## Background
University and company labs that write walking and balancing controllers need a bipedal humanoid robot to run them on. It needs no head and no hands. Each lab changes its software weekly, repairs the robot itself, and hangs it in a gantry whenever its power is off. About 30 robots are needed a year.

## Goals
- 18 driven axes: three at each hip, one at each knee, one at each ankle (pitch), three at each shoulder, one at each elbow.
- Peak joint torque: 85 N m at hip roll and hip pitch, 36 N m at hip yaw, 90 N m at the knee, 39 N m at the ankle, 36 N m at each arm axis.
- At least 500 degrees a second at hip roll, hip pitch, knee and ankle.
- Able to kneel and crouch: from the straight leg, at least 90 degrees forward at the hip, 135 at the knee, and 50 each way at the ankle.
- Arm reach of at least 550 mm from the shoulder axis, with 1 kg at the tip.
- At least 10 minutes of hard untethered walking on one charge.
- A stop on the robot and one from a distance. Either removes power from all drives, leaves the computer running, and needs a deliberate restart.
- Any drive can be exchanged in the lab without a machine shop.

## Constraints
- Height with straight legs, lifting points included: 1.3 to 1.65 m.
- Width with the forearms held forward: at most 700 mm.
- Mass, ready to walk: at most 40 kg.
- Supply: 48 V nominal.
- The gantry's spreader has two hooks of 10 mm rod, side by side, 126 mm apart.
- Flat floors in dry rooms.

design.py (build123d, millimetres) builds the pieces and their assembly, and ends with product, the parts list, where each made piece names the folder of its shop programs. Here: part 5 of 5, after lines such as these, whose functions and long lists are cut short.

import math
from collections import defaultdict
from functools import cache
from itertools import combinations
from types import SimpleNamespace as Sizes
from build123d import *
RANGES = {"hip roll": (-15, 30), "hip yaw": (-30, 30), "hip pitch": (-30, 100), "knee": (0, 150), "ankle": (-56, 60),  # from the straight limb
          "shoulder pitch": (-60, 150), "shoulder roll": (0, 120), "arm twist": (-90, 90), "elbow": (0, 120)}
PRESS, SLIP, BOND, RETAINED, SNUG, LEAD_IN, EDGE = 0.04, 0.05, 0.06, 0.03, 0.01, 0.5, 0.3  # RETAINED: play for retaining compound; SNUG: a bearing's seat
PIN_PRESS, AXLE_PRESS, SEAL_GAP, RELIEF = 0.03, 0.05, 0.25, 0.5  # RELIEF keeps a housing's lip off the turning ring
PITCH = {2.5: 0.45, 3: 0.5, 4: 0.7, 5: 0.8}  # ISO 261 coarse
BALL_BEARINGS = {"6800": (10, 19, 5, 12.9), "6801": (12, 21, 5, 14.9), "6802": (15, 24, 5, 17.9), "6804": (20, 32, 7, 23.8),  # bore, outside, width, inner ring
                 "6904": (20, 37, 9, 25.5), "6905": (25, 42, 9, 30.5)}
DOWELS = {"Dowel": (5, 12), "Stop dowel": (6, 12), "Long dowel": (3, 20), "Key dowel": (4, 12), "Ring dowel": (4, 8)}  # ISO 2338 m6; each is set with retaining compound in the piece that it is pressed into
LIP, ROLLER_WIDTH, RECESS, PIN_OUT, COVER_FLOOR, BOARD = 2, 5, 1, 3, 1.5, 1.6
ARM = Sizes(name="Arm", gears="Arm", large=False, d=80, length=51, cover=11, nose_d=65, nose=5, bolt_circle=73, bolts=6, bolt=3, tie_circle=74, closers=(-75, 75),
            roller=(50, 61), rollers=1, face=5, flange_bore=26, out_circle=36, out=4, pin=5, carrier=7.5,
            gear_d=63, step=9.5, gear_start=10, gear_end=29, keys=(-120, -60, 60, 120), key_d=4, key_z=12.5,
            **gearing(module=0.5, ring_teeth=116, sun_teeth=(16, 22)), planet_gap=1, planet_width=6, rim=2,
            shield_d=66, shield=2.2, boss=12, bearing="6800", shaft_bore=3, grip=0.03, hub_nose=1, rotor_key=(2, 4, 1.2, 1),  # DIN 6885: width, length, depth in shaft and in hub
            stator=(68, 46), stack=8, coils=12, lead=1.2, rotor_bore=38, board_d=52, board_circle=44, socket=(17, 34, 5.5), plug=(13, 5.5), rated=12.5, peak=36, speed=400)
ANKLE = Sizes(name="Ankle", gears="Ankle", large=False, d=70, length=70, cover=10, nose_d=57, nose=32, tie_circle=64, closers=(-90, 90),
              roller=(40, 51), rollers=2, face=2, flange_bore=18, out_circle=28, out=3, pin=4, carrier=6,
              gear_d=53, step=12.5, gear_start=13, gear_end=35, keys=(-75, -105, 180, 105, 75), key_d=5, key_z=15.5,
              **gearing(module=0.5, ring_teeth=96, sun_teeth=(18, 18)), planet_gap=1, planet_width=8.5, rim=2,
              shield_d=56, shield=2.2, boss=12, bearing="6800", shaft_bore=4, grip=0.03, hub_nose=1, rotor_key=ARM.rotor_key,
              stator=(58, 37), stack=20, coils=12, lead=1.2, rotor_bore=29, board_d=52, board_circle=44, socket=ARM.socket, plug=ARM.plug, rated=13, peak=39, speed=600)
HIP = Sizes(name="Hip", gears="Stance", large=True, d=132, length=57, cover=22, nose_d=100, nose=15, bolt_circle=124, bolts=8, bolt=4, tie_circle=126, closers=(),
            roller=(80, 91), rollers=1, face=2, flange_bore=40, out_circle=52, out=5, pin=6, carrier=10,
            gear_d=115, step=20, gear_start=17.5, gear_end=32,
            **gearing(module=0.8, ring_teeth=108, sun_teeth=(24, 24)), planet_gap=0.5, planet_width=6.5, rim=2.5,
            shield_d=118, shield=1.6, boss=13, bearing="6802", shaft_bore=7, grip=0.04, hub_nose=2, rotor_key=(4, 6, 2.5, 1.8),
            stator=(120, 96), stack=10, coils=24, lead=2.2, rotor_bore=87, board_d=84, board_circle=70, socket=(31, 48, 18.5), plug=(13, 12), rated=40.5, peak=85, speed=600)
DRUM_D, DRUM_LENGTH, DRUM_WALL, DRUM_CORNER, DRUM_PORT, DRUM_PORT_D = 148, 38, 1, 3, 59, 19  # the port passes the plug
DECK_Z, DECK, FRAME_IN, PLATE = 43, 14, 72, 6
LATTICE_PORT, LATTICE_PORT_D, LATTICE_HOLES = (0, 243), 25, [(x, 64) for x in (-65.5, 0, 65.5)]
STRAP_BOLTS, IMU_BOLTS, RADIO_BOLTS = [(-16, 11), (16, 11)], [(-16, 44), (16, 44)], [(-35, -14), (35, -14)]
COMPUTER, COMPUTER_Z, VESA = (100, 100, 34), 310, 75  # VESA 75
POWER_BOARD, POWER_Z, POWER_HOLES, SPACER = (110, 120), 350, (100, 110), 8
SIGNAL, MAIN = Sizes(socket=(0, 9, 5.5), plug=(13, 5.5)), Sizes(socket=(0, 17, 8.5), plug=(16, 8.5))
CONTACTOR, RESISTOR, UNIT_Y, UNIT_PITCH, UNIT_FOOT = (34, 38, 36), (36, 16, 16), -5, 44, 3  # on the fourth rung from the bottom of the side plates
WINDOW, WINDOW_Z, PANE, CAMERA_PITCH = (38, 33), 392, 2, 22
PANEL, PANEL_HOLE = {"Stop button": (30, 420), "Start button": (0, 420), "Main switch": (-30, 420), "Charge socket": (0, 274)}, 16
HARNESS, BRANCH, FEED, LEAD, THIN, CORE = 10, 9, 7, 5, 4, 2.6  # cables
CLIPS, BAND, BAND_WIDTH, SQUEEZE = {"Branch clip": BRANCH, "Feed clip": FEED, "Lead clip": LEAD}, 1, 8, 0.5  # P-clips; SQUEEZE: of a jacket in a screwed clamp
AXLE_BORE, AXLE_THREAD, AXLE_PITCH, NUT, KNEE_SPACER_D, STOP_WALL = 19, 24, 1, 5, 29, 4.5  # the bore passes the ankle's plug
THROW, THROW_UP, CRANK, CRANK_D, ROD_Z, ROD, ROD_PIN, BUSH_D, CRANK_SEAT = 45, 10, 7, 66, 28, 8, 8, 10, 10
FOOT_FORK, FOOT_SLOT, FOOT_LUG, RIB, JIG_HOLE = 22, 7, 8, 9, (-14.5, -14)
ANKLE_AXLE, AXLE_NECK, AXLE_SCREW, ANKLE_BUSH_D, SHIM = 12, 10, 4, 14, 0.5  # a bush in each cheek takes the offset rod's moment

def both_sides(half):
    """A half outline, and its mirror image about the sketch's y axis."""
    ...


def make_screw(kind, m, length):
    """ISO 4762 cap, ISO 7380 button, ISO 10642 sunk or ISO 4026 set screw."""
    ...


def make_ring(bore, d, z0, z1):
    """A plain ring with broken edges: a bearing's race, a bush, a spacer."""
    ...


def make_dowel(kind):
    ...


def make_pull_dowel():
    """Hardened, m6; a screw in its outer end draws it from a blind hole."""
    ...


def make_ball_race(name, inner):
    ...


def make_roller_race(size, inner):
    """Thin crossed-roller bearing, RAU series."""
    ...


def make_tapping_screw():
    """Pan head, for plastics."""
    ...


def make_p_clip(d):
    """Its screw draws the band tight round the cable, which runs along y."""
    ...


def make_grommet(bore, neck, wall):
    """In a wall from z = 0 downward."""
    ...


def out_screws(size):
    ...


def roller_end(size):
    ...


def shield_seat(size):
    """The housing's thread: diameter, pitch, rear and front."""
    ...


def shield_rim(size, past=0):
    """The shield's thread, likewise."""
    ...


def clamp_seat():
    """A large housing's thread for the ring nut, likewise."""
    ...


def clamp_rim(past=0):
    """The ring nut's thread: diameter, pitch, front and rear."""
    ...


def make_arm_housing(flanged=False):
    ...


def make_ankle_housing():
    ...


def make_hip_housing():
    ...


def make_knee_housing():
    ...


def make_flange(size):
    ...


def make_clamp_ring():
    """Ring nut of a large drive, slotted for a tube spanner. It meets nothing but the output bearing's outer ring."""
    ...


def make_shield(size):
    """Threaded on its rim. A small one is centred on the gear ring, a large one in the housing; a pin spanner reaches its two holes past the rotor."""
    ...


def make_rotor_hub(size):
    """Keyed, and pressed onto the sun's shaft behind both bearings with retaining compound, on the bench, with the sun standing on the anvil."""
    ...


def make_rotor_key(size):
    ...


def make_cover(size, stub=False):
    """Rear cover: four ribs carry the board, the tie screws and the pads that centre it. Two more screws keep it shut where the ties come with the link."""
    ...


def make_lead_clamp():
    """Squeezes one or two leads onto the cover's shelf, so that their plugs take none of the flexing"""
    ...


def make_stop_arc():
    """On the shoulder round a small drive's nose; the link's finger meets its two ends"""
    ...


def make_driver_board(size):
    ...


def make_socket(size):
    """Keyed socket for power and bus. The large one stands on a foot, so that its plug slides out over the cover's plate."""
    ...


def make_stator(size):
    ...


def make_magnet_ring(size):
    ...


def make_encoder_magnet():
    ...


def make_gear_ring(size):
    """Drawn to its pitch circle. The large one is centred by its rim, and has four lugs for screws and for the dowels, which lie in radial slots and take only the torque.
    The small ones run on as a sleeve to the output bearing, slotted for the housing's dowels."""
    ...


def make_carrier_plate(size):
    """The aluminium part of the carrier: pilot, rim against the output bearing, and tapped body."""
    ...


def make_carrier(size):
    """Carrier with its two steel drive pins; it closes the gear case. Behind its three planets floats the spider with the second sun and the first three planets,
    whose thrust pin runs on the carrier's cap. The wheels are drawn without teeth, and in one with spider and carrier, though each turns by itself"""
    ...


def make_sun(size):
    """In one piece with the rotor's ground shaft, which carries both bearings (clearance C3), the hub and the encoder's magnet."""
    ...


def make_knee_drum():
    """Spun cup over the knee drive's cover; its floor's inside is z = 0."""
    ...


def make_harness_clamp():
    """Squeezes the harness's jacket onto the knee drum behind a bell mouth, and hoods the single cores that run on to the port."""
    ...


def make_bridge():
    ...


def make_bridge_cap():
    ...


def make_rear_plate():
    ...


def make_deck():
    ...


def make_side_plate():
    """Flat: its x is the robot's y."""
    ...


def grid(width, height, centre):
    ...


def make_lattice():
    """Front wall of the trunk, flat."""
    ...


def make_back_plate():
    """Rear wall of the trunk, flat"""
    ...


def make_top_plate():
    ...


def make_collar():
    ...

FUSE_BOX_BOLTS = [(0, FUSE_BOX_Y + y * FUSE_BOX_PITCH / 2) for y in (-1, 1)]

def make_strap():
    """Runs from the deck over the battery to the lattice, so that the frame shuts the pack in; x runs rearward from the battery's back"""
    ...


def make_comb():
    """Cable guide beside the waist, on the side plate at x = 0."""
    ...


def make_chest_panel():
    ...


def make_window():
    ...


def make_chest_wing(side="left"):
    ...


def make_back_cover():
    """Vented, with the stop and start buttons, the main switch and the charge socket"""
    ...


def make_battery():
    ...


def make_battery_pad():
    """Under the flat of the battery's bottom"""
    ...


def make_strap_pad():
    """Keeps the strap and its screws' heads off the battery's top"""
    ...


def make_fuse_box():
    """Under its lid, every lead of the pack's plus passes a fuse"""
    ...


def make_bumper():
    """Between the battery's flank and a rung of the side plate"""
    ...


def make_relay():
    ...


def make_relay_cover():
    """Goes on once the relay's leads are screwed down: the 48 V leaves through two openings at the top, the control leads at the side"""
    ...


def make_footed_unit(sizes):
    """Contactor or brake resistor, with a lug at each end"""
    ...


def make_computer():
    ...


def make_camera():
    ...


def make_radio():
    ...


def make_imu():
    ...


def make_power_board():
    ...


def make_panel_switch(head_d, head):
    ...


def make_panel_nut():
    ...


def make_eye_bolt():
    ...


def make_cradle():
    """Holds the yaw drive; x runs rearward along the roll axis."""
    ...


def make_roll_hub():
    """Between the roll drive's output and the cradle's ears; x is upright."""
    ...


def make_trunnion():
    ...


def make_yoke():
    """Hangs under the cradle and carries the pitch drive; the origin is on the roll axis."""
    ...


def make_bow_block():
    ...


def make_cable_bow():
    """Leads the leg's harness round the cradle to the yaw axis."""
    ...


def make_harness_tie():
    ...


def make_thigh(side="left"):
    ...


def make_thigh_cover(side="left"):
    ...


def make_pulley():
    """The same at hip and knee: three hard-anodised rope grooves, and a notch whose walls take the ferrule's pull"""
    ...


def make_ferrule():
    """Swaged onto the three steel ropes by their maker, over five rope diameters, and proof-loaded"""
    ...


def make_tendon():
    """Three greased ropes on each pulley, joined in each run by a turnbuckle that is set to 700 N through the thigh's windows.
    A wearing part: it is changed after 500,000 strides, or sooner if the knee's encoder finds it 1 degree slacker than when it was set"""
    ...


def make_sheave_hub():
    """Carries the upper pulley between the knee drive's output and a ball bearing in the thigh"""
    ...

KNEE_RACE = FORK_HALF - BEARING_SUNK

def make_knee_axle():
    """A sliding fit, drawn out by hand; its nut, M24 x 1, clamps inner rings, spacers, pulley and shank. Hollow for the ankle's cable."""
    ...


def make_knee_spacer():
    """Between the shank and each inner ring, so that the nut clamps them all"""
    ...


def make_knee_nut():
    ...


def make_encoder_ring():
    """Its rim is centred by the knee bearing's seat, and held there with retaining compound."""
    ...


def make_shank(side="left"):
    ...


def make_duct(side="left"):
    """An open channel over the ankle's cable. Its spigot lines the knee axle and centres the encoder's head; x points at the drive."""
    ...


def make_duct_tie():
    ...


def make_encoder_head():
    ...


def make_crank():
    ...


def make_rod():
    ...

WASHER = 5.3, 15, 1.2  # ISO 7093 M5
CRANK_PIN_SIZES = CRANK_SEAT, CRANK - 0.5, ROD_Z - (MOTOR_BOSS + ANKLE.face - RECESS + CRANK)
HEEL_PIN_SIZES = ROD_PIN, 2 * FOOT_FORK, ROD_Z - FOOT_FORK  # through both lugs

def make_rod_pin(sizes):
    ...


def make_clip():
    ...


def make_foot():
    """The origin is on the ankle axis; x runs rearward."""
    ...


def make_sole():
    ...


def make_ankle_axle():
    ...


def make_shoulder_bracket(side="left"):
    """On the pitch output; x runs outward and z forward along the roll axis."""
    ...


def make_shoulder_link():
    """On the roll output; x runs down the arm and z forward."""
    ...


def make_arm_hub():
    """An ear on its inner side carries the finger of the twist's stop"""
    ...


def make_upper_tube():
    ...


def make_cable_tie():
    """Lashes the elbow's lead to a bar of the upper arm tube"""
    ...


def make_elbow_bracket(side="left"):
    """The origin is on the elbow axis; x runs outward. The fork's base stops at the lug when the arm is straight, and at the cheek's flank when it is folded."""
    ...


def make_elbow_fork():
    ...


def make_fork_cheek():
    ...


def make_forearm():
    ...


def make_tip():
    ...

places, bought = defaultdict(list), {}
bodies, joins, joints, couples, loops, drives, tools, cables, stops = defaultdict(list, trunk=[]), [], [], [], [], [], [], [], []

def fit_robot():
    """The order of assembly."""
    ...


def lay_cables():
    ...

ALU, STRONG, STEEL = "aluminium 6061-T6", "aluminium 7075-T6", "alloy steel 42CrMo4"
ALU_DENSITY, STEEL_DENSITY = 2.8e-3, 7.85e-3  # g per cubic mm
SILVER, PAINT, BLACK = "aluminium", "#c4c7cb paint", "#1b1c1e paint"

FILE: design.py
MADE = [(ALU, SILVER, "Arm housing, Shoulder roll housing, Ankle housing, Knee housing, Arm shield, Ankle shield, Hip shield, Arm cover, Elbow cover, Ankle cover, Hip cover, Bridge cap, "
                      "Deck, Side plate, Lattice, Back plate, Top plate, Collar, Bow block, Cable bow, Foot, Shoulder bracket left, Shoulder bracket right, Shoulder link, Arm hub, "
                      "Upper arm tube, Elbow bracket left, Elbow bracket right, Elbow fork, Fork cheek, Forearm, Stop arc, Hip clamp ring"),
        (STRONG, SILVER, "Arm flange, Ankle flange, Hip flange, Arm rotor hub, Ankle rotor hub, Hip rotor hub, Bridge, Rear plate, Cradle, Roll hub, Yoke, Thigh left, Thigh right, "
                         "Thigh cover left, Thigh cover right, Pulley, Sheave hub, Shank left, Shank right, Crank, Rod"),
        (ALU, BLACK, "Hip housing"), ("aluminium 5052-H32", SILVER, "Knee drum, Battery strap"),
        (STEEL, "blackened steel", "Trunnion, Knee axle, Knee spacer, Ankle axle, Crank pin, Heel pin"),
        ("PA12", PAINT, "Chest panel, Chest wing left, Chest wing right, Back cover, Cable comb, Knee duct left, Knee duct right"), ("PA12", BLACK, "Harness clamp, Lead clamp, Relay cover"), ("acrylic", "#101114 plastic", "Window"),
        ("rubber NBR", "black rubber", "Sole, Tip, Battery pad"), ("FR4", "green", "Small driver board, Large driver board, Power board")]


def thread(male, d, start, end, pitch=None):
    return {"male": male, "d": d, "pitch": pitch or PITCH[d], "from": list(start), "to": list(end)}


def axial_thread(male, d, pitch, start, end):
    return thread(male, d, (0, 0, start), (0, 0, end), pitch)


def tapped(points, m, z0, z1):
    return [thread(False, m, (*p, z0), (*p, z1)) for p in points]


def list_pieces():
    pieces = {name: {"folder": name.lower().replace(" ", "_"), "material": material, "finish": finish} for material, finish, names in MADE for name in names.split(", ")}
    pieces["Knee axle"]["threads"] = [thread(True, AXLE_THREAD, (0, 0, -1.1 - KNEE_RACE), (0, 0, -KNEE_RACE - NUT - 0.5), AXLE_PITCH)]
    pieces["Hip clamp ring"]["threads"] = [axial_thread(True, *clamp_rim())]
    for size, housings in ((ARM, ("Arm", "Shoulder roll")), (ANKLE, ("Ankle",)), (HIP, ("Hip", "Knee"))):
        pieces[f"{size.name} shield"]["threads"] = [axial_thread(True, *shield_rim(size))]
        for name in housings:
            pieces[f"{name} housing"]["threads"] = [axial_thread(False, *shield_seat(size))] + [axial_thread(False, *clamp_seat())] * size.large

    def buy(piece, name, finish, material, grams, **more):
        pieces[piece] = {"bought": name, "finish": finish, "material": material, "grams": grams, **more}

    for size, torque, motor, roller in ((ARM, "0.26/0.78", (112, 38), 32), (ANKLE, "0.4/1.2", (225, 60), 26), (HIP, "1.45/4.3", (345, 95), 50)):
        n, (bore, d), rpm = size.name, size.roller, 100 * math.ceil(size.speed / 6 * size.ratio / 100)
        for part, finish, grams in zip(("stator", "magnet ring"), ("copper", "blackened steel"), motor):
            buy(f"{n} {part}", f"frameless motor {size.stator[0]} x {size.stack} with thermistor, 48 V, {torque} N m, {rpm} rpm", finish, "steel", grams)
        for ring in ("inner", "outer"):
            buy(f"{n} output bearing {ring} ring", f"greased crossed roller bearing RAU{bore}05, {bore} x {d} x {ROLLER_WIDTH}", "steel", "steel", roller / 2)
    for size in (ARM, ANKLE, HIP):  # the gear sets weigh what is drawn
        n, name, plate = size.gears, f"two-stage planetary reducer set {size.gear_d}, {size.ratio}:1, steel gears on an aluminium carrier", make_carrier_plate(size).volume
        buy(f"{n} gear ring", name, "steel", "steel", round(make_gear_ring(size).volume * STEEL_DENSITY))
        buy(f"{n} sun", name, "steel", "steel", round(make_sun(size).volume * STEEL_DENSITY))
        buy(f"{n} carrier", name, "steel", "aluminium", round(plate * ALU_DENSITY + (make_carrier(size).volume - plate) * STEEL_DENSITY),
            threads=tapped(out_screws(size), size.out, -roller_end(size), -roller_end(size) - size.carrier))
    for name, (bore, d, width, _) in BALL_BEARINGS.items():
        for ring in ("inner", "outer"):
            if grams := {"6904": 37, "6905": 42}.get(name):
                buy(f"Bearing {name} {ring} ring", f"sealed ball bearing {name}, {bore} x {d} x {width}", "steel", "steel", grams / 2)
            else:
                pieces[f"Bearing {name} {ring} ring"] = {"bought": f"BEARING {name}"}
    pieces.update({"Clip": {"bought": "DIN6799 6"}, **{kind: {"bought": f"ISO2338 {d}x{length}"} for kind, (d, length) in DOWELS.items()}})
    buy("Pull dowel", "hardened dowel with M3 pulling thread, DIN 7979 D, 5 m6 x 12", "steel", "steel", 1.5)
    buy("Large rotor key", "parallel key DIN 6885 B, 4 x 4 x 6", "steel", "steel", 0.8)
    buy("Small rotor key", "parallel key DIN 6885 B, 2 x 2 x 4", "steel", "steel", 0.1)
    buy("Encoder magnet", "diametric magnet 6 x 2.5", "nickel", "steel", 0.5)
    buy("Small socket", "keyed socket with plug, two 15 A and six signal poles", "black plastic", "PA6", 2)
    buy("Large socket", "keyed socket with plug, two 30 A (90 A peak) and two signal poles", "black plastic", "PA6", 6)
    buy("Main socket", "keyed socket with plug, two 60 A (180 A peak) poles", "#c9a227 plastic", "PA6", 7)
    buy("Signal socket", "keyed socket with plug, four poles at 2.5 mm, 3 A", "white plastic", "PA6", 0.6)
    buy("Tendon", "tendon set: three 2.5 mm steel wire ropes 7x19, 4.6 kN each, with two 14 kN turnbuckles and their locknuts", "steel", "steel wire rope", 124)
    buy("Ferrule", "swaged anchor ferrule for three 2.5 mm steel wire ropes, proof load 7 kN", "steel", "stainless steel 304", 7)
    buy("Knee nut", "thin slotted ring nut M24 x 1, 30 x 5", "blackened steel", "steel", 9, threads=[thread(False, AXLE_THREAD, (0, 0, 0), (0, 0, NUT), AXLE_PITCH)])
    buy("Washer", "large washer ISO 7093 M5", "steel", "steel", 1.5)
    buy("Knee encoder ring", "magnetic ring encoder, 17 bit, 3.3 V", "black rubber", "steel", 12)
    buy("Knee encoder head", "magnetic ring encoder, 17 bit, 3.3 V", "black plastic", "PA6", 1)
    buy("Grommet", "slit cable grommet 10 x 19 x 1", "black rubber", "rubber", 1)
    buy("Lattice grommet", "slit cable grommet 21 x 25 x 6", "black rubber", "rubber", 2)
    for kind, d in CLIPS.items():
        buy(kind, f"nylon cable clamp (P-clip) for {d} mm", "black plastic", "PA6", 0.5)
    buy("Bush", "wrapped bronze bush 8 x 10 x 8", "bronze", "phosphor bronze", 2)
    buy("Ankle bush", "wrapped bronze bush 12 x 14 x 15", "bronze", "phosphor bronze", 5)
    buy("Shim", "shim washer DIN 988, 12 x 18 x 0.5", "steel", "steel", 0.5)
    buy("Cable tie", "cable tie 2.5 x 100", "black plastic", "PA6", 0.3)
    buy("Duct tie", "cable tie 2.5 x 60", "black plastic", "PA6", 0.2)
    buy("Harness tie", "cable tie 4.8 x 120", "black plastic", "PA6", 0.6)
    buy("Bumper", "self-adhesive rubber bumper 20 x 20 x 7", "black rubber", "rubber", 3)
    buy("Strap pad", "self-adhesive rubber pad 64 x 48 x 1", "black rubber", "rubber", 3.7)
    buy("Spacer", "spacer 3.2 x 6 x 8", "white plastic", "PA6", 0.2)
    buy("Battery", "lithium-ion battery pack 13S2P of 21700 cells, 48 V 8 Ah, 90 A peak, with protection board, thermistor and charge lead", "#1f45b0 plastic", "PVC", 1900)
    buy("Fuse box", "covered fuse box 58 V DC, with a 50 A bolt-down fuse and blade fuses of 5 A and 3 A", "black plastic", "PA6", 45, threads=tapped(FUSE_BOX_BOLTS, 3, 0, 6.5))
    buy("Relay", "solid-state relay 100 V 80 A DC", "#d9d9d6 plastic", "PBT", 90)
    buy("Contactor", "DC contactor 60 V 100 A, normally open, coil 12 V 2 W", "black plastic", "PBT", 110)
    buy("Brake resistor", "aluminium-housed brake resistor 4.7 ohm 25 W, with a thermal cut-out that opens at 100 C", "#c9a227 paint", "aluminium", 20)
    buy("Computer", "embedded computer 12 V 15 W with two CAN FD ports", "black paint", "aluminium", 330, threads=tapped(grid(VESA, VESA, 0), 4, 0, -8))
    buy("Camera", "USB camera 5 V 1 W", "black plastic", "ABS", 20, threads=tapped(both_sides([(CAMERA_PITCH / 2, 0)]), 3, 0, 8))
    buy("Radio", "radio link with stop contact 12 V 2 W", "black plastic", "ABS", 85, threads=tapped(RADIO_BOLTS, 3, 0, -7))
    buy("Inertial unit", "inertial sensor, USB 5 V 0.5 W", "#c8501e paint", "aluminium", 20)
    buy("Eye bolt", "eye bolt M5", "stainless steel", "stainless steel 304", 14, threads=[thread(True, 5, (0, 0, 0), (0, 0, -9))])
    panel = [thread(True, PANEL_HOLE, (0, 0, 0), (0, 0, -12), 1)]
    buy("Stop button", "emergency stop switch 16 mm, normally closed, 60 V 1 A", "#c0281e plastic", "PA6", 18, threads=panel)
    buy("Start button", "push button 16 mm, normally open, 60 V 1 A", "stainless steel", "PA6", 12, threads=panel)
    buy("Main switch", "latching push switch 16 mm, 60 V 2 A", "stainless steel", "PA6", 14, threads=panel)
    buy("Charge socket", "panel socket 16 mm, two poles, 60 V 5 A", "nickel", "brass", 12, threads=panel)
    buy("Panel nut", "panel nut M16 x 1", "nickel", "brass", 2, threads=[thread(False, PANEL_HOLE, (0, 0, 0), (0, 0, 3), 1)])
    return {**pieces, **bought}


def both(moves, other=None):
    """The same move on both sides, or another on the right."""
    return {**{f"left {k}": v for k, v in moves.items()}, **{f"right {k}": v for k, v in (other or moves).items()}}


SWING = {"hip pitch": 42, "knee": 50, "ankle": -20, "hip roll": 0, "hip yaw": 0, "shoulder pitch": -25, "elbow": 10}
STANCE = {"hip pitch": 0, "knee": 0, "ankle": 0, "hip roll": 0, "hip yaw": 0, "shoulder pitch": 45, "elbow": 55}

REST = dict.fromkeys(RANGES, 0)
SHOW = [(both(SWING, STANCE), 1.1), (both(STANCE, SWING), 1.3),
        (both({**SWING, "hip roll": 24, "hip yaw": 25, "shoulder roll": 65, "arm twist": -70, "shoulder pitch": 20, "elbow": 65}, {**STANCE, "shoulder roll": 45, "arm twist": 40}), 1.4),
        (both({**STANCE, "shoulder roll": 10, "arm twist": 0, "shoulder pitch": 115}, {**SWING, "hip roll": 24, "hip yaw": 25, "shoulder roll": 65, "arm twist": -70, "elbow": 65}), 1.4), (both(REST), 1.2)]


def copies(piece, shape):
    return [place * shape for place in places[piece]]


if __name__ == "__main__":
    order = fit_robot()
    lay_cables()
    assembly = Compound(children=[
        *copies("Rear plate", make_rear_plate()),  # Rear plate
        *copies("Hip housing", make_hip_housing()),  # Hip housing
        *copies("Hip flange", make_flange(HIP)),  # Hip flange
        *copies("Hip shield", make_shield(HIP)),  # Hip shield
        *copies("Hip stator", make_stator(HIP)),  # Hip stator
        *copies("Hip cover", make_cover(HIP)),  # Hip cover
        *copies("Hip clamp ring", make_clamp_ring()),  # Hip clamp ring
        *copies("Stance gear ring", make_gear_ring(HIP)),  # Stance gear ring
        *copies("Stance carrier", make_carrier(HIP)),  # Stance carrier
        *copies("Stance sun", make_sun(HIP)),  # Stance sun
        *copies("Hip rotor hub", make_rotor_hub(HIP)),  # Hip rotor hub
        *copies("Hip magnet ring", make_magnet_ring(HIP)),  # Hip magnet ring
        *copies("Encoder magnet", make_encoder_magnet()),  # Encoder magnet
        *copies("Large driver board", make_driver_board(HIP)),  # Large driver board
        *copies("Large socket", make_socket(HIP)),  # Large socket
        *copies("Hip output bearing outer ring", make_roller_race(HIP, inner=False)),  # Hip output bearing outer ring
        *copies("Hip output bearing inner ring", make_roller_race(HIP, inner=True)),  # Hip output bearing inner ring
        *copies("Bearing 6802 outer ring", make_ball_race("6802", inner=False)),  # Bearing 6802 outer ring
        *copies("Bearing 6802 inner ring", make_ball_race("6802", inner=True)),  # Bearing 6802 inner ring
        *copies("Roll hub", make_roll_hub()),  # Roll hub
        *copies("Bridge", make_bridge()),  # Bridge
        *copies("Cradle", make_cradle()),  # Cradle
        *copies("Yoke", make_yoke()),  # Yoke
        *copies("Trunnion", make_trunnion()),  # Trunnion
        *copies("Arm housing", make_arm_housing()),  # Arm housing
        *copies("Arm flange", make_flange(ARM)),  # Arm flange
        *copies("Arm shield", make_shield(ARM)),  # Arm shield
        *copies("Arm stator", make_stator(ARM)),  # Arm stator
        *copies("Arm cover", make_cover(ARM)),  # Arm cover
        *copies("Arm gear ring", make_gear_ring(ARM)),  # Arm gear ring
        *copies("Arm carrier", make_carrier(ARM)),  # Arm carrier
        *copies("Arm sun", make_sun(ARM)),  # Arm sun
        *copies("Arm rotor hub", make_rotor_hub(ARM)),  # Arm rotor hub
        *copies("Arm magnet ring", make_magnet_ring(ARM)),  # Arm magnet ring
        *copies("Small driver board", make_driver_board(ARM)),  # Small driver board
        *copies("Small socket", make_socket(ARM)),  # Small socket
        *copies("Arm output bearing outer ring", make_roller_race(ARM, inner=False)),  # Arm output bearing outer ring
        *copies("Arm output bearing inner ring", make_roller_race(ARM, inner=True)),  # Arm output bearing inner ring
        *copies("Bearing 6800 outer ring", make_ball_race("6800", inner=False)),  # Bearing 6800 outer ring
        *copies("Bearing 6800 inner ring", make_ball_race("6800", inner=True)),  # Bearing 6800 inner ring
        *copies("Bridge cap", make_bridge_cap()),  # Bridge cap
        *copies("Bearing 6804 outer ring", make_ball_race("6804", inner=False)),  # Bearing 6804 outer ring
        *copies("Bearing 6804 inner ring", make_ball_race("6804", inner=True)),  # Bearing 6804 inner ring
        *copies("Bearing 6904 outer ring", make_ball_race("6904", inner=False)),  # Bearing 6904 outer ring
        *copies("Bearing 6904 inner ring", make_ball_race("6904", inner=True)),  # Bearing 6904 inner ring
        *copies("Bearing 6905 outer ring", make_ball_race("6905", inner=False)),  # Bearing 6905 outer ring
        *copies("Bearing 6905 inner ring", make_ball_race("6905", inner=True)),  # Bearing 6905 inner ring
        *copies("Deck", make_deck()),  # Deck
        *copies("Battery pad", make_battery_pad()),  # Battery pad
        *copies("Battery", make_battery()),  # Battery
        *copies("Bumper", make_bumper()),  # Bumper
        *copies("Inertial unit", make_imu()),  # Inertial unit
        *copies("Battery strap", make_strap()),  # Battery strap
        *copies("Strap pad", make_strap_pad()),  # Strap pad
        *copies("Fuse box", make_fuse_box()),  # Fuse box
        *copies("Side plate", make_side_plate()),  # Side plate
        *copies("Cable comb", make_comb()),  # Cable comb
        *copies("Lattice", make_lattice()),  # Lattice
        *copies("Relay", make_relay()),  # Relay
        *copies("Relay cover", make_relay_cover()),  # Relay cover
        *copies("Contactor", make_footed_unit(CONTACTOR)),  # Contactor
        *copies("Brake resistor", make_footed_unit(RESISTOR)),  # Brake resistor
        *copies("Main socket", make_socket(MAIN)),  # Main socket
        *copies("Computer", make_computer()),  # Computer
        *copies("Camera", make_camera()),  # Camera
        *copies("Power board", make_power_board()),  # Power board
        *copies("Signal socket", make_socket(SIGNAL)),  # Signal socket
        *copies("Back plate", make_back_plate()),  # Back plate
        *copies("Spacer", make_ring(3.2, 6, 0, SPACER)),  # Spacer
        *copies("Top plate", make_top_plate()),  # Top plate
        *copies("Radio", make_radio()),  # Radio
        *copies("Eye bolt", make_eye_bolt()),  # Eye bolt
        *copies("Collar", make_collar()),  # Collar
        *copies("Thigh left", make_thigh("left")),  # Thigh left
        *copies("Thigh cover left", make_thigh_cover("left")),  # Thigh cover left
        *copies("Shank left", make_shank("left")),  # Shank left
        *copies("Foot", make_foot()),  # Foot
        *copies("Crank", make_crank()),  # Crank
        *copies("Rod", make_rod()),  # Rod
        *copies("Sole", make_sole()),  # Sole
        *copies("Ankle axle", make_ankle_axle()),  # Ankle axle
        *copies("Crank pin", make_rod_pin(CRANK_PIN_SIZES)),  # Crank pin
        *copies("Heel pin", make_rod_pin(HEEL_PIN_SIZES)),  # Heel pin
        *copies("Bush", make_ring(ROD_PIN, BUSH_D + PIN_PRESS, 0, ROD)),  # Bush
        *copies("Clip", make_clip()),  # Clip
        *copies("Dowel", make_dowel("Dowel")),  # Dowel
        *copies("Stop dowel", make_dowel("Stop dowel")),  # Stop dowel
        *copies("Long dowel", make_dowel("Long dowel")),  # Long dowel
        *copies("Key dowel", make_dowel("Key dowel")),  # Key dowel
        *copies("Ring dowel", make_dowel("Ring dowel")),  # Ring dowel
        *copies("Pull dowel", make_pull_dowel()),  # Pull dowel
        *copies("Large rotor key", make_rotor_key(HIP)),  # Large rotor key
        *copies("Small rotor key", make_rotor_key(ARM)),  # Small rotor key
        *copies("Stop arc", make_stop_arc()),  # Stop arc
        *copies("Washer", make_ring(*WASHER[:2], 0, WASHER[2])),  # Washer
        *copies("Pulley", make_pulley()),  # Pulley
        *copies("Ferrule", make_ferrule()),  # Ferrule
        *copies("Ankle housing", make_ankle_housing()),  # Ankle housing
        *copies("Ankle flange", make_flange(ANKLE)),  # Ankle flange
        *copies("Ankle shield", make_shield(ANKLE)),  # Ankle shield
        *copies("Ankle stator", make_stator(ANKLE)),  # Ankle stator
        *copies("Ankle cover", make_cover(ANKLE)),  # Ankle cover
        *copies("Ankle gear ring", make_gear_ring(ANKLE)),  # Ankle gear ring
        *copies("Ankle carrier", make_carrier(ANKLE)),  # Ankle carrier
        *copies("Ankle sun", make_sun(ANKLE)),  # Ankle sun
        *copies("Ankle rotor hub", make_rotor_hub(ANKLE)),  # Ankle rotor hub
        *copies("Ankle magnet ring", make_magnet_ring(ANKLE)),  # Ankle magnet ring
        *copies("Ankle output bearing outer ring", make_roller_race(ANKLE, inner=False)),  # Ankle output bearing outer ring
        *copies("Ankle output bearing inner ring", make_roller_race(ANKLE, inner=True)),  # Ankle output bearing inner ring
        *copies("Ankle bush", make_ring(ANKLE_AXLE + SLIP, ANKLE_BUSH_D + PIN_PRESS, 0, FOOT_FORK - FOOT_SLOT)),  # Ankle bush
        *copies("Shim", make_ring(ANKLE_AXLE + 2 * SLIP, 18, 0, SHIM)),  # Shim
        *copies("Sheave hub", make_sheave_hub()),  # Sheave hub
        *copies("Tendon", make_tendon()),  # Tendon
        *copies("Knee axle", make_knee_axle()),  # Knee axle
        *copies("Knee housing", make_knee_housing()),  # Knee housing
        *copies("Knee drum", make_knee_drum()),  # Knee drum
        *copies("Grommet", make_grommet(HARNESS, DRUM_PORT_D, DRUM_WALL)),  # Grommet
        *copies("Lattice grommet", make_grommet(LATTICE_PORT_D - 4, LATTICE_PORT_D, PLATE)),  # Lattice grommet
        *copies("Knee encoder ring", make_encoder_ring()),  # Knee encoder ring
        *copies("Knee duct left", make_duct("left")),  # Knee duct left
        *copies("Knee encoder head", make_encoder_head()),  # Knee encoder head
        *copies("Knee spacer", make_knee_spacer()),  # Knee spacer
        *copies("Knee nut", make_knee_nut()),  # Knee nut
        *copies("Cable bow", make_cable_bow()),  # Cable bow
        *copies("Branch clip", make_p_clip(BRANCH)),  # Branch clip
        *copies("Feed clip", make_p_clip(FEED)),  # Feed clip
        *copies("Lead clip", make_p_clip(LEAD)),  # Lead clip
        *copies("Harness tie", make_harness_tie()),  # Harness tie
        *copies("Duct tie", make_duct_tie()),  # Duct tie
        *copies("Harness clamp", make_harness_clamp()),  # Harness clamp
        *copies("Lead clamp", make_lead_clamp()),  # Lead clamp
        *copies("Tapping screw", make_tapping_screw()),  # Tapping screw
        *copies("Bow block", make_bow_block()),  # Bow block
        *copies("Thigh right", make_thigh("right")),  # Thigh right
        *copies("Thigh cover right", make_thigh_cover("right")),  # Thigh cover right
        *copies("Shank right", make_shank("right")),  # Shank right
        *copies("Knee duct right", make_duct("right")),  # Knee duct right
        *copies("Chest panel", make_chest_panel()),  # Chest panel
        *copies("Window", make_window()),  # Window
        *copies("Chest wing left", make_chest_wing("left")),  # Chest wing left
        *copies("Chest wing right", make_chest_wing("right")),  # Chest wing right
        *copies("Back cover", make_back_cover()),  # Back cover
        *copies("Stop button", make_panel_switch(28, 20)),  # Stop button
        *copies("Start button", make_panel_switch(17, 8)),  # Start button
        *copies("Main switch", make_panel_switch(16, 9)),  # Main switch
        *copies("Charge socket", make_panel_switch(18, 8)),  # Charge socket
        *copies("Panel nut", make_panel_nut()),  # Panel nut
        *copies("Shoulder link", make_shoulder_link()),  # Shoulder link
        *copies("Elbow cover", make_cover(ARM, stub=True)),  # Elbow cover
        *copies("Fork cheek", make_fork_cheek()),  # Fork cheek
        *copies("Forearm", make_forearm()),  # Forearm
        *copies("Tip", make_tip()),  # Tip
        *copies("Upper arm tube", make_upper_tube()),  # Upper arm tube
        *copies("Cable tie", make_cable_tie()),  # Cable tie
        *copies("Elbow bracket left", make_elbow_bracket("left")),  # Elbow bracket left
        *copies("Elbow bracket right", make_elbow_bracket("right")),  # Elbow bracket right
        *copies("Elbow fork", make_elbow_fork()),  # Elbow fork
        *copies("Bearing 6801 outer ring", make_ball_race("6801", inner=False)),  # Bearing 6801 outer ring
        *copies("Bearing 6801 inner ring", make_ball_race("6801", inner=True)),  # Bearing 6801 inner ring
        *copies("Shoulder bracket left", make_shoulder_bracket("left")),  # Shoulder bracket left
        *copies("Shoulder bracket right", make_shoulder_bracket("right")),  # Shoulder bracket right
        *copies("Shoulder roll housing", make_arm_housing(flanged=True)),  # Shoulder roll housing
        *copies("Arm hub", make_arm_hub()),  # Arm hub
        *copies("Button screw M2.5x6", make_screw("Button", 2.5, 6)),  # Button screw M2.5x6
        *copies("Button screw M3x10", make_screw("Button", 3, 10)),  # Button screw M3x10
        *copies("Button screw M3x12", make_screw("Button", 3, 12)),  # Button screw M3x12
        *copies("Button screw M3x6", make_screw("Button", 3, 6)),  # Button screw M3x6
        *copies("Button screw M3x8", make_screw("Button", 3, 8)),  # Button screw M3x8
        *copies("Button screw M4x12", make_screw("Button", 4, 12)),  # Button screw M4x12
        *copies("Button screw M4x8", make_screw("Button", 4, 8)),  # Button screw M4x8
        *copies("Button screw M5x8", make_screw("Button", 5, 8)),  # Button screw M5x8
        *copies("Cap screw M3x10", make_screw("Cap", 3, 10)),  # Cap screw M3x10
        *copies("Cap screw M3x12", make_screw("Cap", 3, 12)),  # Cap screw M3x12
        *copies("Cap screw M3x16", make_screw("Cap", 3, 16)),  # Cap screw M3x16
        *copies("Cap screw M3x20", make_screw("Cap", 3, 20)),  # Cap screw M3x20
        *copies("Cap screw M3x25", make_screw("Cap", 3, 25)),  # Cap screw M3x25
        *copies("Cap screw M3x55", make_screw("Cap", 3, 55)),  # Cap screw M3x55
        *copies("Cap screw M3x8", make_screw("Cap", 3, 8)),  # Cap screw M3x8
        *copies("Cap screw M4x12", make_screw("Cap", 4, 12)),  # Cap screw M4x12
        *copies("Cap screw M4x16", make_screw("Cap", 4, 16)),  # Cap screw M4x16
        *copies("Cap screw M5x12", make_screw("Cap", 5, 12)),  # Cap screw M5x12
        *copies("Cap screw M5x16", make_screw("Cap", 5, 16)),  # Cap screw M5x16
        *copies("Set screw M4x10", make_screw("Set", 4, 10)),  # Set screw M4x10
        *copies("Sunk screw M3x10", make_screw("Sunk", 3, 10)),  # Sunk screw M3x10
        *copies("Sunk screw M3x25", make_screw("Sunk", 3, 25)),  # Sunk screw M3x25
        *copies("Sunk screw M3x8", make_screw("Sunk", 3, 8)),  # Sunk screw M3x8
        *copies("Sunk screw M4x12", make_screw("Sunk", 4, 12)),  # Sunk screw M4x12
        *copies("Sunk screw M4x16", make_screw("Sunk", 4, 16)),  # Sunk screw M4x16
        *copies("Sunk screw M4x25", make_screw("Sunk", 4, 25)),  # Sunk screw M4x25
        *copies("Sunk screw M4x30", make_screw("Sunk", 4, 30)),  # Sunk screw M4x30
        *copies("Sunk screw M5x25", make_screw("Sunk", 5, 25)),  # Sunk screw M5x25
        *copies("Sunk screw M5x30", make_screw("Sunk", 5, 30)),  # Sunk screw M5x30
    ])
    product = {
        "name": "Tendon-driven research biped",
        "yearly": 30,
        "pieces": list_pieces(),
        "bodies": dict(bodies),
        "joins": joins,
        "joints": joints,
        "stops": stops,
        "loops": loops,
        "couples": couples,
        "drives": drives,
        "tools": tools,
        # Battery rail: pack, 48 V (39 to 54.6), 90 A peak. Its plus goes straight into the fuse box on top of it, and through the 50 A main fuse and the contactor to the power board,
        #   on 5 mm leads of 6 mm2 silicone wire. The controller holds the sum of all drives to 80 A for 2 s and 32 A sustained.
        #   It is charged in place, 54.6 V 4 A, from the socket in the back cover through a 3 mm lead and the box's 5 A fuse to its protection board.
        # Leg rail: the right relay, on the same 6 mm2, then a 30 A fuse a leg, 10 A sustained. Two cores of 2.5 mm2 reach each large driver (30 A a phase):
        #   roll and pitch in a 7 mm lead, the knee in the 10 mm harness over the bow.
        #   The yaw and ankle drivers of a side have a thinner pair, 0.75 mm2, on a 10 A fuse of its own (small board: 12 A a phase).
        # Arm rail: 15 A fuse and the left relay, 3 A an arm, 10 A peak. 5 mm leads of 1.5 mm2 chain the pitch, roll, twist and elbow drivers (small board).
        # Brake: a chopper switches either rail onto the 4.7 ohm resistor above 57.7 V, so a full or cut-off pack takes no braking current; suppressor diodes catch the edges.
        #   The resistor has a 5 A fuse, and its thermal cut-out lies in the stop loop.
        # Bus: one CAN FD line a side, from the elbow through the power board and the computer to the ankle, out and back in each branch. The two end drivers carry its 120 ohms.
        # Motors: three leads and a thermistor's pair from each stator to its own driver, which reads the rotor's magnet and derates on the heat of winding and bridge. There are no brakes and no fans.
        #   After the main switch is set, each joint finds its zero on a hard stop, in the gantry. The controller keeps the limbs out of each other's way.
        #   From 25 degrees ahead of each end of its range a knee's driver lets it go no faster than 45 N m can stop, and past the end it only lets it creep onto the stop.
        # Knee encoder: 3.3 V and SSI from the ankle driver's socket, on a 1.4 mm lead in the knee duct.
        # Logic rail: from the box's 3 A fuse on a 2 mm lead, then 2 A fuse, main switch, converter to 12 V; it feeds the computer (4 mm lead, and a second for both buses) and the radio.
        #   The computer's USB ports feed and read the camera and the inertial unit (5 V, 3 mm leads); its network lead arches over the top plate to the radio.
        # Stop: 12 V runs through the radio's contact, the cut-out, the stop button and a self-holding relay to the contactor's coil and both relays' inputs, so a shorted relay can't keep a drive live.
        #   After any break only the start button brings it back; the relay's second contact tells the computer, in its supply lead.
        #   The relays close 0.2 s after the contactor, once two PTC resistors have charged the rails. Through a stop, 12 V on the rails keeps the drivers' zeros;
        #   an AND gate on each driver holds its bridge off until the rail is over 21 V and the processor arms it.
        "cables": cables,
        "order": order,
        "balances": True,
        "show": [{"move": move, "seconds": seconds} for move, seconds in SHOW],
        "spec": {"grams": 30000,
                 "size": [None, None, 1402], "volts": 48,
                 "loads": [{"joint": d["joint"], "newton_metres": d["peak"]} for d in drives if d["joint"].startswith("left")]},
    }
